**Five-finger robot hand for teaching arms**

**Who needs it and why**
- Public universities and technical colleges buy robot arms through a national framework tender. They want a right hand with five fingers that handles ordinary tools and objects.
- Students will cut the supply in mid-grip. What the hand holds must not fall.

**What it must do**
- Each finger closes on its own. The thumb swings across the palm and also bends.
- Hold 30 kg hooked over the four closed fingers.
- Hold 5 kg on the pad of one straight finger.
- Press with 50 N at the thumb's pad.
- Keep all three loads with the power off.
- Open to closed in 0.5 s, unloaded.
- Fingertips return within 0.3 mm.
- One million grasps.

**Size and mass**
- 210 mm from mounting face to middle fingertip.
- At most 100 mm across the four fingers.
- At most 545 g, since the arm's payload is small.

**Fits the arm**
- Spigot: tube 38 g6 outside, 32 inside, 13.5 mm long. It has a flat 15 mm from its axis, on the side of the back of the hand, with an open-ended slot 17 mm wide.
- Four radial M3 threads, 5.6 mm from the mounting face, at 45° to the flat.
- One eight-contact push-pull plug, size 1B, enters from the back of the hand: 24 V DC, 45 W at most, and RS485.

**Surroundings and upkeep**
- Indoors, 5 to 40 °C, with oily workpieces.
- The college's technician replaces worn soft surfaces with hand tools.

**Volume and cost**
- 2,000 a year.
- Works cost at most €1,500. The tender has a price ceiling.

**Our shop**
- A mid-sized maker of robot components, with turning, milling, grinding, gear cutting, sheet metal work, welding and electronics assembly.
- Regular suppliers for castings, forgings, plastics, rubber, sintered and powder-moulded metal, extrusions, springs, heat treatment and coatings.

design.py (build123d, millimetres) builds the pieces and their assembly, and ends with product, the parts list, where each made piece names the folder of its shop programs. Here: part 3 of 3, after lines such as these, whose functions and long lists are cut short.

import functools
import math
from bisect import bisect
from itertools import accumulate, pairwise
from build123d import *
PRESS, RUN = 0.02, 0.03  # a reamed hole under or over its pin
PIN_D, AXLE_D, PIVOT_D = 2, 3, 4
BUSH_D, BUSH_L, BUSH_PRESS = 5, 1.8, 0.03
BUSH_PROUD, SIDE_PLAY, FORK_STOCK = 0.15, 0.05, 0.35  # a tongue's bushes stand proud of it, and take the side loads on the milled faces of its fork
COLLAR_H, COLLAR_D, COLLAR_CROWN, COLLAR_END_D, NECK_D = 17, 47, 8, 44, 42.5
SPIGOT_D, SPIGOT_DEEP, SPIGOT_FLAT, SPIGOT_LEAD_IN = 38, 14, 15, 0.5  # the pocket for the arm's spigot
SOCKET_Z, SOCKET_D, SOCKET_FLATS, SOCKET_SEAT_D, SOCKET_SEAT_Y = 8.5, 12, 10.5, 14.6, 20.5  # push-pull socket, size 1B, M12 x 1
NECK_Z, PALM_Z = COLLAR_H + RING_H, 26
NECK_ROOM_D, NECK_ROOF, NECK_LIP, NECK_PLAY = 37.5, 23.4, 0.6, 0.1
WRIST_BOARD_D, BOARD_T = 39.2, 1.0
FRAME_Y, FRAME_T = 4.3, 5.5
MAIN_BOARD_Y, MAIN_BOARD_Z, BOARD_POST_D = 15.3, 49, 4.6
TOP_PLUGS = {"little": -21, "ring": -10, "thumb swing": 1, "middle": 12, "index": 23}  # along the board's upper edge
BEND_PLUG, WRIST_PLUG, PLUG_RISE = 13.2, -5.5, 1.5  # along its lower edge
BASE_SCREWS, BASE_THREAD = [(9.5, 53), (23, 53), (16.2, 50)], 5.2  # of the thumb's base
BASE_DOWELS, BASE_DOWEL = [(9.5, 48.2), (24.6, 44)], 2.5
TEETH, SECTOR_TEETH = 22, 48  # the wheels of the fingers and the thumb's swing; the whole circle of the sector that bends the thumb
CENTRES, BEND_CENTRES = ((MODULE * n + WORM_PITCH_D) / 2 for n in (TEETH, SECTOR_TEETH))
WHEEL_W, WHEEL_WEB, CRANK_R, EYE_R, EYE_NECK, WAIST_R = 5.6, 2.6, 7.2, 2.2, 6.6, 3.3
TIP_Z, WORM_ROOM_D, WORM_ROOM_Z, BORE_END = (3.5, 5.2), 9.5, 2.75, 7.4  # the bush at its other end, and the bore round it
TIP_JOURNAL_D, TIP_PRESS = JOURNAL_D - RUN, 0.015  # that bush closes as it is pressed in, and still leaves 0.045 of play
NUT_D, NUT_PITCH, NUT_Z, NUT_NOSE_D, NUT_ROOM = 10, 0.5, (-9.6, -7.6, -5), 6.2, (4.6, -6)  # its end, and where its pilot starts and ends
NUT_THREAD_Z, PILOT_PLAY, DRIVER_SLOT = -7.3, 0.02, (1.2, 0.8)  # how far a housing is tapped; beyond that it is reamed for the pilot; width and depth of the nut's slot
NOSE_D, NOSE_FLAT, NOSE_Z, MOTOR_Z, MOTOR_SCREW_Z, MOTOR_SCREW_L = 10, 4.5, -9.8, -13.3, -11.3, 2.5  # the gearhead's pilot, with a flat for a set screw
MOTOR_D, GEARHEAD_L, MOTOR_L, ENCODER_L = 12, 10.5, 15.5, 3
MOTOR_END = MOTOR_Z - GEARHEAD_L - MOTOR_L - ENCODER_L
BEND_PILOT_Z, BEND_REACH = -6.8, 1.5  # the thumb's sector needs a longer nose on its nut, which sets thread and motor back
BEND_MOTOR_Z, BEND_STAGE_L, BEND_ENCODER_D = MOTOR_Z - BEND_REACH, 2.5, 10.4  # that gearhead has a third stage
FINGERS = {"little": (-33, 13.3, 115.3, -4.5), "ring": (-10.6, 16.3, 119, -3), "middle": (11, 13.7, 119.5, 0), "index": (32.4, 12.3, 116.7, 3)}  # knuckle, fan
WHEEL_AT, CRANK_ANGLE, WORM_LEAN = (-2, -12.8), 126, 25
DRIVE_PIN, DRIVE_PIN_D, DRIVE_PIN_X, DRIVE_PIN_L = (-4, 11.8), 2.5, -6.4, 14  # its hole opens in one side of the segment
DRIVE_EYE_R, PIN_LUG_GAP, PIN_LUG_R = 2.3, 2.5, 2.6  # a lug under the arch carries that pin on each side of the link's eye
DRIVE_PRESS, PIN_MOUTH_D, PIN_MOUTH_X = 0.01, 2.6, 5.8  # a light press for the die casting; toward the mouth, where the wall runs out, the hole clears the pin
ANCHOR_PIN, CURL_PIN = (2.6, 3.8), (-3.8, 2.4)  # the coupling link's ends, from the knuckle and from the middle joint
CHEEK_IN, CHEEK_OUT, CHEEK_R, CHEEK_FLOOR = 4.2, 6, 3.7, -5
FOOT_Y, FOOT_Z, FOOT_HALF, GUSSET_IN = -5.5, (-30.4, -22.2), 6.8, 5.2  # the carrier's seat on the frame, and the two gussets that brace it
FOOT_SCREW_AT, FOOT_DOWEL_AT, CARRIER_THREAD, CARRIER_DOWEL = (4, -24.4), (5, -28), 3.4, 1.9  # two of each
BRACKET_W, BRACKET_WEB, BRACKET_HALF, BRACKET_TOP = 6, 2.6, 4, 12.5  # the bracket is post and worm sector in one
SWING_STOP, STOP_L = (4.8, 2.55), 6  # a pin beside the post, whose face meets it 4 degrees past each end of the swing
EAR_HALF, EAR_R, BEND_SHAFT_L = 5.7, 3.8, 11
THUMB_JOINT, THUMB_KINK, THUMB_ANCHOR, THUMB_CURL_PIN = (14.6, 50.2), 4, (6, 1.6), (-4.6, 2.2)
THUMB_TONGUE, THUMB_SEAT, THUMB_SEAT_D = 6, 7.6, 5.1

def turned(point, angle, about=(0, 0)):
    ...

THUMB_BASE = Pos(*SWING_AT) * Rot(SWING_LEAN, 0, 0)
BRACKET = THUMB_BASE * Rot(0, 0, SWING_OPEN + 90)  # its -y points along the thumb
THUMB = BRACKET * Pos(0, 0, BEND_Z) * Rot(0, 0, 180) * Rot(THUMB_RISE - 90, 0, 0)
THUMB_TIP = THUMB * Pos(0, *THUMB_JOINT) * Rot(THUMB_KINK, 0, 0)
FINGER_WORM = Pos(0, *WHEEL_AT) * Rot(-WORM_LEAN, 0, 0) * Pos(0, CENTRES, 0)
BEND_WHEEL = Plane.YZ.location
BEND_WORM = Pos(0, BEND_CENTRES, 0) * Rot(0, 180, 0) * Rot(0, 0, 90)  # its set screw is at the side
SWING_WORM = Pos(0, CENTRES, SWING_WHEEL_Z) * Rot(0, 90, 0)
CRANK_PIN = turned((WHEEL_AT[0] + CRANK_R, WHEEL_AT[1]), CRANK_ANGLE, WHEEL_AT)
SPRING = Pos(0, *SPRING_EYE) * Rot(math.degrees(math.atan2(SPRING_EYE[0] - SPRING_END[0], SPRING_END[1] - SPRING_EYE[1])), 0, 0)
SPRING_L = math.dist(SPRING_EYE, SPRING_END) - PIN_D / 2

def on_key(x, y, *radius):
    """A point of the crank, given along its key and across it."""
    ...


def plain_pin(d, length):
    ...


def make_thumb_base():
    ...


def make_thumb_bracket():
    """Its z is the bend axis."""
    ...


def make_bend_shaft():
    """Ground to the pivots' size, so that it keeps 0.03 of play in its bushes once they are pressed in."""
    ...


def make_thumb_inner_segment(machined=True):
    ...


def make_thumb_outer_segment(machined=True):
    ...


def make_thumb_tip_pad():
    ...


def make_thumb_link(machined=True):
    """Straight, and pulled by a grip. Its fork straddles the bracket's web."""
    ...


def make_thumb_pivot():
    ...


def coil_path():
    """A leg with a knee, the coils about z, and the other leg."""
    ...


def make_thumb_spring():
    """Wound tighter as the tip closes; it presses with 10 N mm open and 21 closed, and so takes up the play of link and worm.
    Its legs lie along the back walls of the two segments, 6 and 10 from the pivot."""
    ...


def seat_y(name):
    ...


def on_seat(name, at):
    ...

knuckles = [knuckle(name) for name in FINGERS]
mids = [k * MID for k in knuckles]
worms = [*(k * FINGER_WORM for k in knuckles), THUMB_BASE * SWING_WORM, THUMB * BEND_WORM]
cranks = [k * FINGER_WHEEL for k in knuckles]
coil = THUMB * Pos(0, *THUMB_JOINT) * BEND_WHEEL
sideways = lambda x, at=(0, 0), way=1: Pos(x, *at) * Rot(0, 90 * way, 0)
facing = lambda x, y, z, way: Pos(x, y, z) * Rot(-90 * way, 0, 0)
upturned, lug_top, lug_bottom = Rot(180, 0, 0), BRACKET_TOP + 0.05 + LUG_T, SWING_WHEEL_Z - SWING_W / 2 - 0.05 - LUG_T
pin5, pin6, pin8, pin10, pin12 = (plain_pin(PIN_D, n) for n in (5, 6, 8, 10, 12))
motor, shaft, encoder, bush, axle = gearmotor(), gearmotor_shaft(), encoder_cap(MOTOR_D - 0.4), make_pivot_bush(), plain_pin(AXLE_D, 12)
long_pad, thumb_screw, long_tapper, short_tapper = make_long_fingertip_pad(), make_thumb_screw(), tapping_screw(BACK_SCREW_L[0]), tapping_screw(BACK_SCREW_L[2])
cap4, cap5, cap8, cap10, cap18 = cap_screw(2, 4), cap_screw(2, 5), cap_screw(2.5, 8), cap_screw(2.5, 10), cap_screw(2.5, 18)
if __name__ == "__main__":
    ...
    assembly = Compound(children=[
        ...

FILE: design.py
        THUMB_BASE * make_thumb_base(),  # Thumb base-1
        *[facing(x, FRAME_Y + FRAME_T, z, 1) * cap10 for x, z in BASE_SCREWS],  # Thumb base screw
        *[facing(x, FRAME_Y - BASE_DOWEL, z, 1) * pin6 for x, z in BASE_DOWELS],  # Thumb base dowel
        THUMB_BASE * Pos(0, 0, lug_bottom) * plain_pin(AXLE_D, 16),  # Lower swing pin-1
        THUMB_BASE * Pos(0, 0, lug_top) * upturned * plain_pin(AXLE_D, 8),  # Upper swing pin-1
        THUMB_BASE * Pos(*SWING_STOP, lug_top) * upturned * plain_pin(AXLE_D, STOP_L),  # Swing stop pin-1
        THUMB * BEND_WHEEL * make_thumb_bracket(),  # Thumb bracket-1
        THUMB * sideways(-BEND_SHAFT_L / 2) * make_bend_shaft(),  # Bend shaft-1
        THUMB * sideways(-3, THUMB_ANCHOR) * pin6,  # Thumb anchor pin-1
        THUMB * make_thumb_inner_segment(),  # Thumb inner segment-1
        *[THUMB * sideways(s * (BRACKET_W / 2 + 0.05), way=s) * bush for s in (-1, 1)],  # Bend bush
        THUMB * make_thumb_link(),  # Thumb link-1
        THUMB_TIP * make_thumb_outer_segment(),  # Thumb outer segment-1
        THUMB_TIP * make_thumb_tip_pad(),  # Thumb tip pad-1
        THUMB_TIP * sideways(-5, THUMB_CURL_PIN) * pin10,  # Thumb curl pin-1
        *[THUMB_TIP * sideways(s * (THUMB_TONGUE + BUSH_PROUD - BUSH_L), way=s) * bush for s in (-1, 1)],  # Thumb tip bush
        coil * make_thumb_spring(),  # Thumb spring-1
        THUMB_TIP * sideways(0) * make_thumb_pivot(),  # Thumb pivot-1
        *[THUMB_TIP * sideways(s * THUMB_SEAT, way=s) * thumb_screw for s in (-1, 1)],  # Thumb screw
    ])

    def spot(place, y=0, z=0):
        return [round(v, 4) for v in (place * Pos(0, y, z)).position]

    def way(place, x=0, y=0, z=0):
        return [round(v, 6) for v in (place * Pos(x, y, z)).position - place.position]

    def copies(name, count, first=1):
        return [f"{name}-{k}" for k in range(first, first + count)]

    def put(names, place, *toward, travel=20):
        return {"put": [names] if isinstance(names, str) else names, "from": way(place, *toward), "travel": travel}

    def hinge(name, on, place, at=(0, 0), axis=(1, 0, 0), **more):
        return {"name": name, "type": "hinge", "on": on, "moves": name, "at": spot(place, *at), "axis": way(place, *axis), **more}

    HAND, GREY, BLACK = Pos(), "#566870 paint", "#2b2b2b plastic"
    GEARMOTOR, BEND_GEARMOTOR = (f"brushless coreless servo gearmotor 12 mm, 18 V 8 W, planetary gearbox {ratio}:1, with absolute magnetic encoder" for ratio in (32, 90))
    made = lambda folder, material, finish: {"folder": folder, "material": material, "finish": finish}
    thread = lambda male, d, pitch, z0, z1, place=HAND: {"threads": [{"male": male, "d": d, "pitch": pitch, "from": spot(place, 0, z0), "to": spot(place, 0, z1)}]}

    for_nut = lambda place, reach=0: thread(False, NUT_D, NUT_PITCH, NOSE_Z - reach, NUT_THREAD_Z - reach, place)
    hard = lambda name, grams: {"bought": name, "material": "bearing steel 100Cr6", "finish": "steel", "grams": grams}
    # The worms' nuts, the socket's nut and all screws in metal go in with thread lock; worms, wheels and pins are greased
    pieces = {
        "Palm frame": made("palm_frame", "aluminium 7075-T6", "aluminium"),
        "Wrist collar": made("wrist_collar", "aluminium 6061-T6", "aluminium"),
        "Light ring": made("light_ring", "PC", "#35b6ff plastic"),  # milky, and blue by the LEDs behind it
        "Wrist neck": made("wrist_neck", "aluminium 6061-T6", GREY),
        "Wrist board": made("wrist_board", "FR4", "green plastic"),
        "Main board": made("main_board", "FR4", "green plastic"),
        "Back shell": made("back_shell", "PC-ABS", GREY),
        "Palm shell": made("palm_shell", "PC-ABS", GREY),
        "Palm pad": made("palm_pad", "rubber NBR", BLACK),  # pad and bellows are wearing parts: they peel off their contact adhesive, and under them are the shells' screws
        "Thumb bellows": made("thumb_bellows", "rubber NBR", BLACK),  # 40 Shore A
        "Release plug": made("release_plug", "rubber NBR", BLACK),  # held by a dab of the pad's contact adhesive
        "Worm": made("worm", "alloy steel 42CrMo4", "steel"),
        "Worm bush": made("worm_bush", "phosphor bronze", "bronze"),
        "Worm nut": {**made("worm_nut", "phosphor bronze", "bronze"), **thread(True, NUT_D, NUT_PITCH, *NUT_Z[:2])},
        "Bend nut": {**made("bend_nut", "phosphor bronze", "bronze"), **thread(True, NUT_D, NUT_PITCH, *(z - BEND_REACH for z in NUT_Z[:2]))},
        "Worm wheel": made("worm_wheel", "phosphor bronze", "bronze"),
        "Swing wheel": made("swing_wheel", "phosphor bronze", "bronze"),
        "Crank": made("crank", "alloy steel 42CrMo4", "copper"),  # bought quenched and tempered to 30 HRC, it yields at 750 MPa or more; copper plated
        "Knuckle carrier": {**made("knuckle_carrier", "alloy steel 42CrMo4", "#6f828a paint"), **for_nut(FINGER_WORM)},
        "Drive link": made("drive_link", "stainless steel 420", "#6f828a paint"),
        "Curl link": made("curl_link", "stainless steel 420", "stainless steel"),
        "Finger spring": made("finger_spring", "spring steel", "steel"),
        **{name: made("pivot_bush", "phosphor bronze", "bronze") for name in ("Knuckle bush", "Middle bush", "Bend bush", "Thumb tip bush")},
        "Knuckle pivot": made("knuckle_pivot", "stainless steel 420", "stainless steel"),
        "Middle pivot": made("middle_pivot", "stainless steel 420", "stainless steel"),
        "Finger inner segment": made("inner_segment", "aluminium A380", GREY),
        "Little finger outer segment": made("short_outer_segment", "aluminium A380", GREY),
        "Finger outer segment": made("long_outer_segment", "aluminium A380", GREY),
        "Middle finger outer segment": made("middle_outer_segment", "aluminium A380", GREY),
        "Little fingertip pad": made("short_fingertip_pad", "rubber NBR", BLACK),
        "Fingertip pad": made("long_fingertip_pad", "rubber NBR", BLACK),
        "Thumb base": {**made("thumb_base", "aluminium 7075-T6", "aluminium"), **for_nut(SWING_WORM)},
        "Thumb bracket": made("thumb_bracket", "phosphor bronze", "bronze"),
        "Thumb inner segment": {**made("thumb_inner_segment", "aluminium A380", GREY), **for_nut(BEND_WORM, BEND_REACH)},
        "Bend shaft": made("bend_shaft", "alloy steel 42CrMo4", "steel"),
        "Thumb link": made("thumb_link", "stainless steel 420", "stainless steel"),
        "Thumb outer segment": made("thumb_outer_segment", "aluminium A380", GREY),
        "Thumb tip pad": made("thumb_tip_pad", "rubber NBR", BLACK),
        "Thumb pivot": made("thumb_pivot", "stainless steel 420", "stainless steel"),
        "Thumb spring": made("thumb_spring", "spring steel", "steel"),
        "Gearmotor": {"bought": GEARMOTOR, "material": "steel", "finish": "steel", "grams": 16},
        "Gearmotor shaft": {"bought": GEARMOTOR, "material": "steel", "finish": "steel", "grams": 0.7},
        "Encoder": {"bought": GEARMOTOR, "material": "PBT-GF30", "finish": "black plastic", "grams": 1},
        "Bend gearmotor": {"bought": BEND_GEARMOTOR, "material": "steel", "finish": "steel", "grams": 17.5},
        "Bend gearmotor shaft": {"bought": BEND_GEARMOTOR, "material": "steel", "finish": "steel", "grams": 0.8},
        "Bend encoder": {"bought": BEND_GEARMOTOR, "material": "PBT-GF30", "finish": "black plastic", "grams": 1},
        "Socket": {"bought": "push-pull panel socket 1B, 8 contacts, 48 V 5 A", "material": "brass", "finish": "brass", "grams": 9, **thread(True, SOCKET_D, 1, 0, -8.5)},
        "Socket nut": {"bought": "slotted round nut M12 x 1", "material": "brass", "finish": "nickel", "grams": 1.2, **thread(False, SOCKET_D, 1, 0, 2.5)},
        "Pivot screw": {"bought": "wafer-head socket screw M2.5 x 4, with thread lock", "material": "stainless steel 304", "finish": "stainless steel", "grams": 0.3, **thread(True, 2.5, 0.45, 0, -4)},
        "Drive pin": {**hard(f"hardened dowel pin ISO 8734, {DRIVE_PIN_D} x {DRIVE_PIN_L}", 0.54), "finish": GREY},  # its end is touched in with the segment's paint
        "Thumb screw": {"bought": "ISO7380 M2.5x5", "finish": "stainless steel"},
        **{name: {"bought": size} for name, size in {
            "Frame screw": "ISO4762 M2.5x18", "Collar screw": "ISO4762 M2.5x8", "Thumb base screw": "ISO4762 M2.5x10", "Neck screw": "ISO10642 M2x6", "Carrier screw": "ISO4762 M2x4",
            "Board screw": "ISO4762 M2x5", "Palm shell screw": "ISO4762 M2x5", "Upper back shell screw": "TAPPING 2.2x16", "Lower back shell screw": "TAPPING 2.2x13", "Motor screw": "ISO4026 M2x2.5",
            "Frame dowel": "ISO2338 2x6", "Thumb base dowel": "ISO2338 2x6", "Carrier dowel": "ISO2338 2x5"}.items()},
        **{name: hard(f"hardened dowel pin ISO 8734, {d} x {length}", round(0.0062 * d * d * length, 2)) for name, (d, length) in {
            "Wheel axle": (3, 12), "Anchor pin": (2, 12), "Crank pin": (2, 10), "Curl pin": (2, 8), "Spring pin": (2, 8), "Lower swing pin": (3, 16), "Upper swing pin": (3, 8), "Swing stop pin": (3, 6),
            "Thumb anchor pin": (2, 6), "Thumb curl pin": (2, 10)}.items()},
    }

    outers = ["Little finger outer segment-1", "Finger outer segment-1", "Middle finger outer segment-1", "Finger outer segment-2"]
    pads = ["Little fingertip pad-1", *copies("Fingertip pad", 3)]
    housings = [*copies("Knuckle carrier", 4), "Thumb base-1", "Thumb inner segment-1"]
    wheels = [*((wheel, TEETH) for wheel in (*copies("Worm wheel", 4), "Swing wheel-1")), ("Thumb bracket-1", SECTOR_TEETH)]
    nuts = [*copies("Worm nut", 5), "Bend nut-1"]
    units = [*([f"Gearmotor-{n}", f"Gearmotor shaft-{n}", f"Encoder-{n}"] for n in range(1, 6)), ["Bend gearmotor-1", "Bend gearmotor shaft-1", "Bend encoder-1"]]
    driven = [*FINGERS, "thumb swing", "thumb bend"]
    bodies, joints, loops, couples, joins, springs, fitted = {"palm": ["Palm frame-1"]}, [], [], [], [], [], []

    for n, (name, w, housing, (wheel, teeth), nut, unit) in enumerate(zip(driven, worms, housings, wheels, nuts, units), 1):
        bodies[f"{name} worm"] = [f"Worm-{n}", unit[1]]
        joins += [[f"Worm bush-{n}", housing, "press"], [nut, housing, "glue"]]  # thread lock keeps the nut's setting
        couples.append({"follows": f"{name} worm", "drive": f"{name} wheel" if name in FINGERS else name, "ratio": -teeth, "between": [f"Worm-{n}", wheel]})  # it is the worm that drives
        fitted.append([{"put": [housing]}, *(put(step, w, 0, 0, -1, travel=60) for step in (f"Worm bush-{n}", f"Worm-{n}", nut, unit)), put(f"Motor screw-{n}", w, 0, 1)])

    order = []
    for n, (name, k, m, outer, pad) in enumerate(zip(FINGERS, knuckles, mids, outers, pads), 1):
        inner, carrier, screws = f"Finger inner segment-{n}", f"Knuckle carrier-{n}", copies("Pivot screw", 4, 4 * n - 3)
        knuckle_bushes, middle_bushes, tip_pins = copies("Knuckle bush", 2, 2 * n - 1), copies("Middle bush", 2, 2 * n - 1), [f"Curl pin-{n}", f"Spring pin-{n}"]
        bodies.update({name: [inner, f"Knuckle pivot-{n}", f"Middle pivot-{n}", f"Drive pin-{n}", *screws], f"{name} tip": [outer, pad, *tip_pins, *middle_bushes],
                       f"{name} wheel": [f"Worm wheel-{n}", f"Crank-{n}"], f"{name} drive link": [f"Drive link-{n}", f"Crank pin-{n}"], f"{name} curl link": [f"Curl link-{n}", f"Finger spring-{n}"]})
        joints += [hinge(name, "palm", k, range=[0, 80]), hinge(f"{name} tip", name, m), hinge(f"{name} wheel", "palm", k, WHEEL_AT), hinge(f"{name} drive link", f"{name} wheel", k, CRANK_PIN),
                   hinge(f"{name} curl link", "palm", k, ANCHOR_PIN), hinge(f"{name} worm", "palm", worms[n - 1], axis=(0, 0, 1))]
        loops += [{"between": [f"{name} drive link", name], "at": spot(k, *DRIVE_PIN), "axis": way(k, 1)}, {"between": [f"{name} curl link", f"{name} tip"], "at": spot(m, *CURL_PIN), "axis": way(k, 1)}]
        springs.append({"copy": f"Finger spring-{n}", "from": [f"{name} curl link", spot(k * SPRING)], "to": [f"{name} tip", spot(k * SPRING, 0, SPRING_L)]})
        joins += [[pad, outer, "glue"], [f"Drive pin-{n}", inner, "press"], [f"Crank pin-{n}", f"Drive link-{n}", "press"],
                  [f"Crank-{n}", f"Worm wheel-{n}", "glue"],  # retaining compound takes up the key's play
                  *([copy, carrier, "press"] for copy in (f"Wheel axle-{n}", f"Anchor pin-{n}", *knuckle_bushes)), *([copy, outer, "press"] for copy in (*tip_pins, *middle_bushes))]
        order += [
            {"group": f"{name} tip", "steps": [{"put": [outer]}, put(middle_bushes[0], k, -1), put(middle_bushes[1], k, 1), put(pad, k, 0, -1), put(f"Spring pin-{n}", k, 1), put(f"Finger spring-{n}", k * SPRING, 0, 0, -1)]},
            {"group": f"{name} crank", "steps": [{"put": [f"Worm wheel-{n}"]}, put(f"Crank-{n}", cranks[n - 1], *on_key(1, 0)), put(f"Drive link-{n}", k, 0, 0, 1), put(f"Crank pin-{n}", k, 1)]},
            {"group": f"{name} finger", "steps": [
                *fitted[n - 1], put(knuckle_bushes[0], k, -1), put(knuckle_bushes[1], k, 1), put(f"Curl link-{n}", k, 0, 1), put(f"Anchor pin-{n}", k, 1),
                {"put": [inner], "path": [way(k, 0, -1.4, 4.5), way(k, 0, -1, 5), way(k, 0, 0, 40)]}, put(f"@{name} tip", k, 0, 0, 1, travel=40),
                {**put(f"Curl pin-{n}", k, 1), "aside": {inner: way(k, 0, 0, -2.1)}},  # in the press's nest, which holds carrier and tip
                {"put": [f"@{name} crank"], "path": [way(worms[n - 1], 0, -0.2), way(k, 0, -30)]}, put([f"Wheel axle-{n}", f"Knuckle pivot-{n}", f"Middle pivot-{n}", f"Drive pin-{n}"], k, 1),
                put(screws[::2], k, -1), put(screws[1::2], k, 1)]}]

    dowels, swing_pins = [*copies("Frame dowel", 2), *copies("Carrier dowel", 8), *copies("Thumb base dowel", 2)], ["Lower swing pin-1", "Upper swing pin-1", "Swing stop pin-1"]
    bodies.update({
        "thumb swing": ["Thumb bracket-1", "Swing wheel-1", "Bend shaft-1"],
        "thumb bend": ["Thumb inner segment-1", "Thumb bellows-1", "Bend gearmotor-1", "Bend encoder-1", "Motor screw-6", "Worm bush-6", "Bend nut-1", *copies("Bend bush", 2),
                       "Thumb pivot-1", "Thumb spring-1", *copies("Thumb screw", 2)],
        "thumb tip": ["Thumb outer segment-1", "Thumb tip pad-1", "Thumb curl pin-1", *copies("Thumb tip bush", 2)],
        "thumb link": ["Thumb link-1", "Thumb anchor pin-1"]})
    joints += [hinge("thumb swing", "palm", THUMB_BASE, axis=(0, 0, -1), range=[0, 60]), hinge("thumb bend", "thumb swing", THUMB, range=[0, 30]), hinge("thumb tip", "thumb bend", THUMB_TIP),
               hinge("thumb link", "thumb swing", THUMB, THUMB_ANCHOR), hinge("thumb swing worm", "palm", worms[4], axis=(0, 0, 1)), hinge("thumb bend worm", "thumb bend", worms[5], axis=(0, 0, 1))]
    loops.append({"between": ["thumb link", "thumb tip"], "at": spot(THUMB_TIP, *THUMB_CURL_PIN), "axis": way(THUMB, 1)})
    springs.append({"copy": "Thumb spring-1", "from": ["thumb bend", spot(coil * Pos(coil_path() @ 0))], "to": ["thumb tip", spot(coil * Pos(coil_path() @ 1))]})
    joins += [["Thumb tip pad-1", "Thumb outer segment-1", "glue"], ["Palm pad-1", "Palm shell-1", "glue"], *([copy, "Back shell-1", "glue"] for copy in copies("Release plug", 4)), ["Thumb bellows-1", "Palm pad-1", "glue"], ["Thumb bellows-1", "Thumb inner segment-1", "glue"],
              ["Swing wheel-1", "Thumb bracket-1", "glue"],  # the clevis carries the torque; retaining compound takes up its play, and cures with a pin through both bores
              ["Bend shaft-1", "Thumb bracket-1", "press"], ["Thumb anchor pin-1", "Thumb link-1", "press"],
              *([copy, "Thumb base-1", "press"] for copy in swing_pins), *([copy, "Thumb inner segment-1", "press"] for copy in copies("Bend bush", 2)),
              *([copy, "Thumb outer segment-1", "press"] for copy in ("Thumb curl pin-1", *copies("Thumb tip bush", 2))), *([copy, "Palm frame-1", "press"] for copy in dowels)]
    shell_way = [[0, -6, -1.5], [0.5, -6, -1.3], [6.5, -4, -3], [3, -6, -4], [15, -12, 16.5], [65, -54, 65]]  # palm shell and pad come down over the thumb
    pad_way = [[-0.5, -7, 0.7], [2.5, -3.5, -4.5], [7, -8, -6.5], [2, -3, 2.5], [13.5, -10.5, 14.5], [65, -55, 65]]
    order += [
        {"group": "thumb tip", "steps": [{"put": ["Thumb outer segment-1"]}, put("Thumb tip bush-1", THUMB, -1), put("Thumb tip bush-2", THUMB, 1), put("Thumb tip pad-1", THUMB_TIP, 0, -1),
                                         put("Thumb spring-1", THUMB_TIP, 0, 0, -1), put("Thumb link-1", THUMB, 0, -1, -1), put("Thumb curl pin-1", THUMB, 1)]},
        {"group": "thumb bracket", "steps": [{"put": ["Thumb bracket-1"]}, put("Swing wheel-1", BRACKET, 0, 0, -1)]},
        {"group": "thumb", "steps": [
            *fitted[5], put("Bend bush-1", THUMB, -1), put("Bend bush-2", THUMB, 1), put("@thumb bracket", THUMB, 0, -1, travel=30), put("Bend shaft-1", THUMB, 1),
            put("@thumb tip", THUMB, 0, 0.07, 1, travel=60), put(["Thumb anchor pin-1", "Thumb pivot-1"], THUMB, 1), put("Thumb screw-1", THUMB, -1), put("Thumb screw-2", THUMB, 1)]},
        {"group": "thumb unit", "steps": [*fitted[4], put("@thumb", THUMB_BASE, 0, -1, travel=30), put(swing_pins[0], THUMB_BASE, 0, 0, -1), put(swing_pins[1:], THUMB_BASE, 0, 0, 1)]},
        {"group": "collar", "steps": [{"put": ["Wrist collar-1"]}, put("Socket-1", HAND, 0, 1), {"put": ["Socket nut-1"], "path": [[0, -12, 0], [0, 0, -25]]}]},
        {"put": ["Palm frame-1"]}, put(dowels[:2], HAND, 0, 0, -1), put(dowels[2:10], HAND, 0, 1), put(dowels[10:], HAND, 0, -1),
        *(step for n, name in enumerate(FINGERS) for step in (put(f"@{name} finger", HAND, 0, 1, travel=40), put(copies("Carrier screw", 2, 2 * n + 1), HAND, 0, -1))),
        put("@thumb unit", HAND, 0, -1, travel=30), put(copies("Thumb base screw", 3), HAND, 0, 1),
        {"put": ["Palm shell-1"], "path": shell_way}, put(copies("Palm shell screw", 4), HAND, 0, -1, travel=35),
        # The wrist lead is plugged to the wrist board on the bench and passed up through the neck; the main board takes its plug before it is screwed down
        put("Wrist neck-1", HAND, 0, 0, -1), put("Neck screw-1", HAND, 0, 0, -1), put("Wrist board-1", HAND, 0, 0, -1), put("Light ring-1", HAND, 0, 0, -1), put("@collar", HAND, 0, 0, -1),
        put([*copies("Frame screw", 4), "Collar screw-1"], HAND, 0, 0, -1, travel=35), put("Main board-1", HAND, 0, 1), put(copies("Board screw", 3), HAND, 0, 1),
        put("Back shell-1", HAND, 0, 1, travel=30), put([*copies("Upper back shell screw", 2), *copies("Lower back shell screw", 2)], HAND, 0, -1, travel=45),
        *(put(f"Release plug-{n}", w, 0, 0, 1) for n, w in enumerate(worms[:4], 1)),
        {"put": ["Palm pad-1"], "path": pad_way}, put("Thumb bellows-1", THUMB, 0, 0, 1, travel=100)]

    def lead(d, finish, *stations):
        """stations: body, frame, point and heading in that frame."""
        return {"d": d, "finish": finish, "through": [[body, spot(place * Pos(*at)), way(place, *Vector(heading).normalized())] for body, place, at, heading in stations]}

    def in_palm(*stations):
        return [("palm", HAND, at, heading) for at, heading in stations]

    def service_loop(w, x):
        """From a finger's encoder up behind its motor, and down to its plug: slack to plug it in with the finger and the board screwed down."""
        start = (w * Pos(0, MOTOR_D / 2, cap)).position
        between = lambda share: start.X + share * (x - start.X)
        return in_palm(((between(0.1), 12.7, 65), (0, 0.1, 1)), ((between(0.5), 15.2, 71.5), (0, 0.4, 1)), ((between(0.75), 18.6, 74.4), BACK), ((between(0.9), 21.1, 71.5), (0, -0.1, -1)), ((x, plug_y, top), DOWN))

    plug_y, top, bottom, cap = MAIN_BOARD_Y + BOARD_T + PLUG_RISE, MAIN_BOARD_Z + 13, MAIN_BOARD_Z - 13, MOTOR_END + ENCODER_L / 2
    UP, DOWN, BACK = (0, 0, 1), (0, 0, -1), (0, 1, 0)

    # Supply: 12 to 48 V, 1.8 A peak at 24 V, and RS485 A and B come from the socket to the wrist board, through a 3 A fuse and past a damper and a surge diode, which also shorts a reversed supply.
    # 18 V, 2.5 A: from the step-down converter on the wrist board, for the light ring's LEDs and, by the six-way wrist lead, the main board.
    # On a supply under 20 V this rail follows it, and the motors run slower and weaker. Over 19 V a chopper on the main board burns what the braking rotors give back.
    # 3.3 V, 0.2 A: from the converter on the main board, for the controller, the RS485 transceiver and the six encoders.
    # Each motor has its own three-phase bridge (5 A) with current sensing, and a seven-way ribbon and plug (1 A a way): W, V, U, ground, 3.3 V, and its encoder's SSI clock and data.
    # A motor takes 0.4 A rms rated and 1.1 A for a moment; the controller holds the rail to 2.2 A, about 44 W at the supply, and a locked joint takes none.
    # The encoder gives the rotor's angle at once. When the rail falls, the controller stops the motors and writes their turn counts to flash; the worms lock,
    # so the hand comes back knowing where it stands, and keeps its grip. It seeks its zeros, on the stops 3 to 4 degrees past open, only on the host's command.
    # The thumb's two leads are sleeved where they pass the frame's window, and tacked there with silicone.
    # There is no brake and no stop button: the arm's stop circuit takes the supply away.
    cables = [
        *(lead(1, colour, *in_palm(((x, SOCKET_SEAT_Y - 16, SOCKET_Z), (0, -1, 0)), ((x, -5.6, 12.2), UP), ((x, -1.5, COLLAR_H - 1), BACK)))
          for x, colour in ((-2.25, "red plastic"), (-0.75, "green plastic"), (0.75, "yellow plastic"), (2.25, "white plastic"))),
        *(lead(1, f"{colour} plastic", *in_palm(((x, 10.6, COLLAR_H + BOARD_T + 1), BACK), ((x, 14.7, NECK_ROOF), UP), ((x - 1, 14.2, PALM_Z + 0.5), (-0.6, -0.1, 1)), ((WRIST_PLUG + x, plug_y - 0.5, bottom), UP)))
          for x, colour in zip((3.75, 2.25, 0.75, -0.75, -2.25, -3.75), ("red", "red", "green", "green", "yellow", "white"))),
        *(lead(0.8, "grey plastic", ("palm", w, (0, MOTOR_D / 2 - 0.2, cap), (0, 1, 0.6)), *service_loop(w, TOP_PLUGS[name])) for name, w in zip(FINGERS, worms)),
        lead(0.8, "grey plastic", ("palm", worms[4], (0, 0, MOTOR_END), DOWN),
             *in_palm(((-24, -2, 47), (0.6, 0.2, 1)), ((-14, 1.5, 49.5), (1, 0.3, 0)), ((-7, FRAME_Y + FRAME_T, 50), (0.5, 1, 0.4)), ((1, 13.6, 60), UP), ((1, 14, 69), UP), ((1, 17, 72), BACK), ((1, 19.8, 69), DOWN),
                      ((TOP_PLUGS["thumb swing"], plug_y, top), DOWN))),
        lead(0.8, "grey plastic", ("thumb bend", THUMB, (3.3, BEND_CENTRES - 4, BEND_REACH + BEND_STAGE_L - cap), (0, -1, -0.6)), ("thumb bend", THUMB, (3.5, 8, 34), (0, -0.3, -1)), ("thumb bend", THUMB, (4, 1, 22), (0, -0.8, -1)),
             ("thumb swing", THUMB_BASE, (0, 0, 19.5), (-0.8, 0.6, 0)), ("palm", THUMB_BASE, (-15.5, 10, 12), (-0.3, 0.6, -0.8)),
             *in_palm(((-2, FRAME_Y, 50), (0, 1, -0.2)), ((3, 11.8, 46.5), (1, 0.2, -0.5)), ((BEND_PLUG, 12.4, bottom), DOWN), ((BEND_PLUG, 15.1, 32.6), BACK), ((BEND_PLUG, plug_y, bottom), UP)))]

    def mesh_bores(worm, size, wheel_bores, reach=0):
        """The bore for the nut's pilot, the seat of the worm's bush, and the two of that size that carry the wheel."""
        bores = [(spot(worm, WORM_ROOM_D / 2, NUT_THREAD_Z - reach + 2), WORM_ROOM_D), (spot(worm, 0, TIP_Z[1] - 0.4), BUSH_D - BUSH_PRESS), *((at, size) for at in wheel_bores)]
        return [{"at": at, "d": d, "size": "H7", "position": 0.04} for at, d in bores]

    product = {
        "name": "Five-finger dexterous robot hand",
        "yearly": 2000,
        "pieces": pieces, "bodies": bodies, "joins": joins, "joints": joints, "loops": loops, "couples": couples, "springs": springs, "order": order, "cables": cables,
        # Glued at its foot and its cuff. Its folds last for 45 degrees of swing; at 60 its outer side is stretched by 13 %, which takes 0.05 N m of each thumb drive
        "slings": [["Thumb bellows-1", "palm", "thumb bend"]],
        # Motor 1.8 mN m rated and 5 peak, 46,000 rpm without load; 32 : 1 at 80 % and 22 : 1 at 37 %; the thumb's bend 90 : 1 at 72 % and 48 : 1.
        "drives": [{"joint": name, "by": unit[:2], "rated": rated, "peak": peak, "speed": speed}
                   for name, unit, (rated, peak, speed) in zip(driven, units, [*[(0.4, 1.1, 360)] * 4, (0.37, 1.04, 360), (2.07, 5.75, 64)])],
        "tools": [{"on": f"Finger inner segment-{n}", "at": spot(k, -6.7, 21), "payload_kg": 5} for n, k in enumerate(knuckles, 1)],  # held by the locked worm
        "show": [{"move": {"index": 45.8, "thumb swing": 31, "thumb bend": 20}, "seconds": 1.2}, {"move": {"index": 0, "thumb swing": 60, "thumb bend": 0}, "seconds": 1},
                 {"move": {"thumb swing": 0, "little": 80, "ring": 80, "middle": 80, "index": 74}, "seconds": 1.4}, {"move": {"thumb swing": 20, "thumb bend": 30, "index": 0, "middle": 0}, "seconds": 1.2},
                 {"move": {name: 0 for name in driven}, "seconds": 1.2}],
        # Worm and wheel bores are jig-reamed to 0.04 each: with the nut's pilot the centres stray by 0.035, 0.065 at worst, where backlash and the journals' play allow 0.085
        "tolerances": {"Crank": {"features": [{"at": [x, 0, 2], "position": 0.03} for x in (0, CRANK_R)]},
                       "Wrist collar": {"features": [{"at": [0, -SPIGOT_D / 2, 10], "d": SPIGOT_D, "size": "H7"}]},  # on the arm's g6 spigot
                       "Finger inner segment": {"features": [{"at": [s * (PIN_LUG_GAP + 1), *DRIVE_PIN], "d": DRIVE_PIN_D - DRIVE_PRESS, "size": "H6"} for s in (-1, 1)]},  # the m6 pin is 0.006 to 0.018 tight
                       "Thumb bracket": {"features": [{"at": [*at, 0], "position": 0.04} for at in ((0, 0), THUMB_ANCHOR)]},
                       "Knuckle carrier": {"features": [*({"at": [s * FOOT_DOWEL_AT[0], FOOT_Y + 1, FOOT_DOWEL_AT[1]], "position": 0.04} for s in (-1, 1)),
                                                        *mesh_bores(FINGER_WORM, AXLE_D - PRESS, [[s * (CHEEK_OUT - 1), *WHEEL_AT] for s in (-1, 1)])]},
                       "Worm bush": {"features": [{"at": [round((BUSH_D - BUSH_PRESS + TIP_PRESS) / 2, 3), 0, TIP_Z[0] + 1], "size": [0, 0.008]}]},  # so that its light press always holds
                       "Thumb base": {"features": mesh_bores(SWING_WORM, AXLE_D - PRESS, [[0, 0, lug_bottom + 2], [0, 0, lug_top - 2]])},
                       "Thumb inner segment": {"features": mesh_bores(BEND_WORM, BUSH_D - BUSH_PRESS, [[s * (EAR_HALF - 1.4), 0, 0] for s in (-1, 1)], BEND_REACH)},
                       "Palm frame": {"features": [{"at": [x, seat_y(name) - 1, z], "position": 0.04} for name in FINGERS for x, z in on_seat(name, FOOT_DOWEL_AT)]}},
        "stands": False, "mounted": ["Wrist collar-1"], "part_of": "robot arm",
        # The hook load of 30 kg, where it acts on the closed fingers; 5 kg on one open finger, at its root and at its pad; the side grip of 50 N on the thumb's pad
        "spec": {"grams": 545, "size": [None, None, 210], "volts": 24, "watts": 45,
                 "loads": [*({"on": f"Finger inner segment-{n}", "newtons": 75, "way": way(k, 0, 0, 1), "at": spot(k, *turned((-6.7, 21), 80))} for n, k in enumerate(knuckles, 1)),
                           {"on": "Finger inner segment-4", "newtons": 50, "way": way(knuckles[3], 0, 1), "at": spot(knuckles[3], -6.7, 21)},
                           {"on": "Finger outer segment-2", "newtons": 50, "way": way(mids[3], 0, 1), "at": spot(mids[3], -0.6, 38)},
                           {"on": "Thumb outer segment-1", "newtons": 50, "way": way(THUMB_TIP, 0, 1), "at": spot(THUMB_TIP, -8, 22)}]},
    }
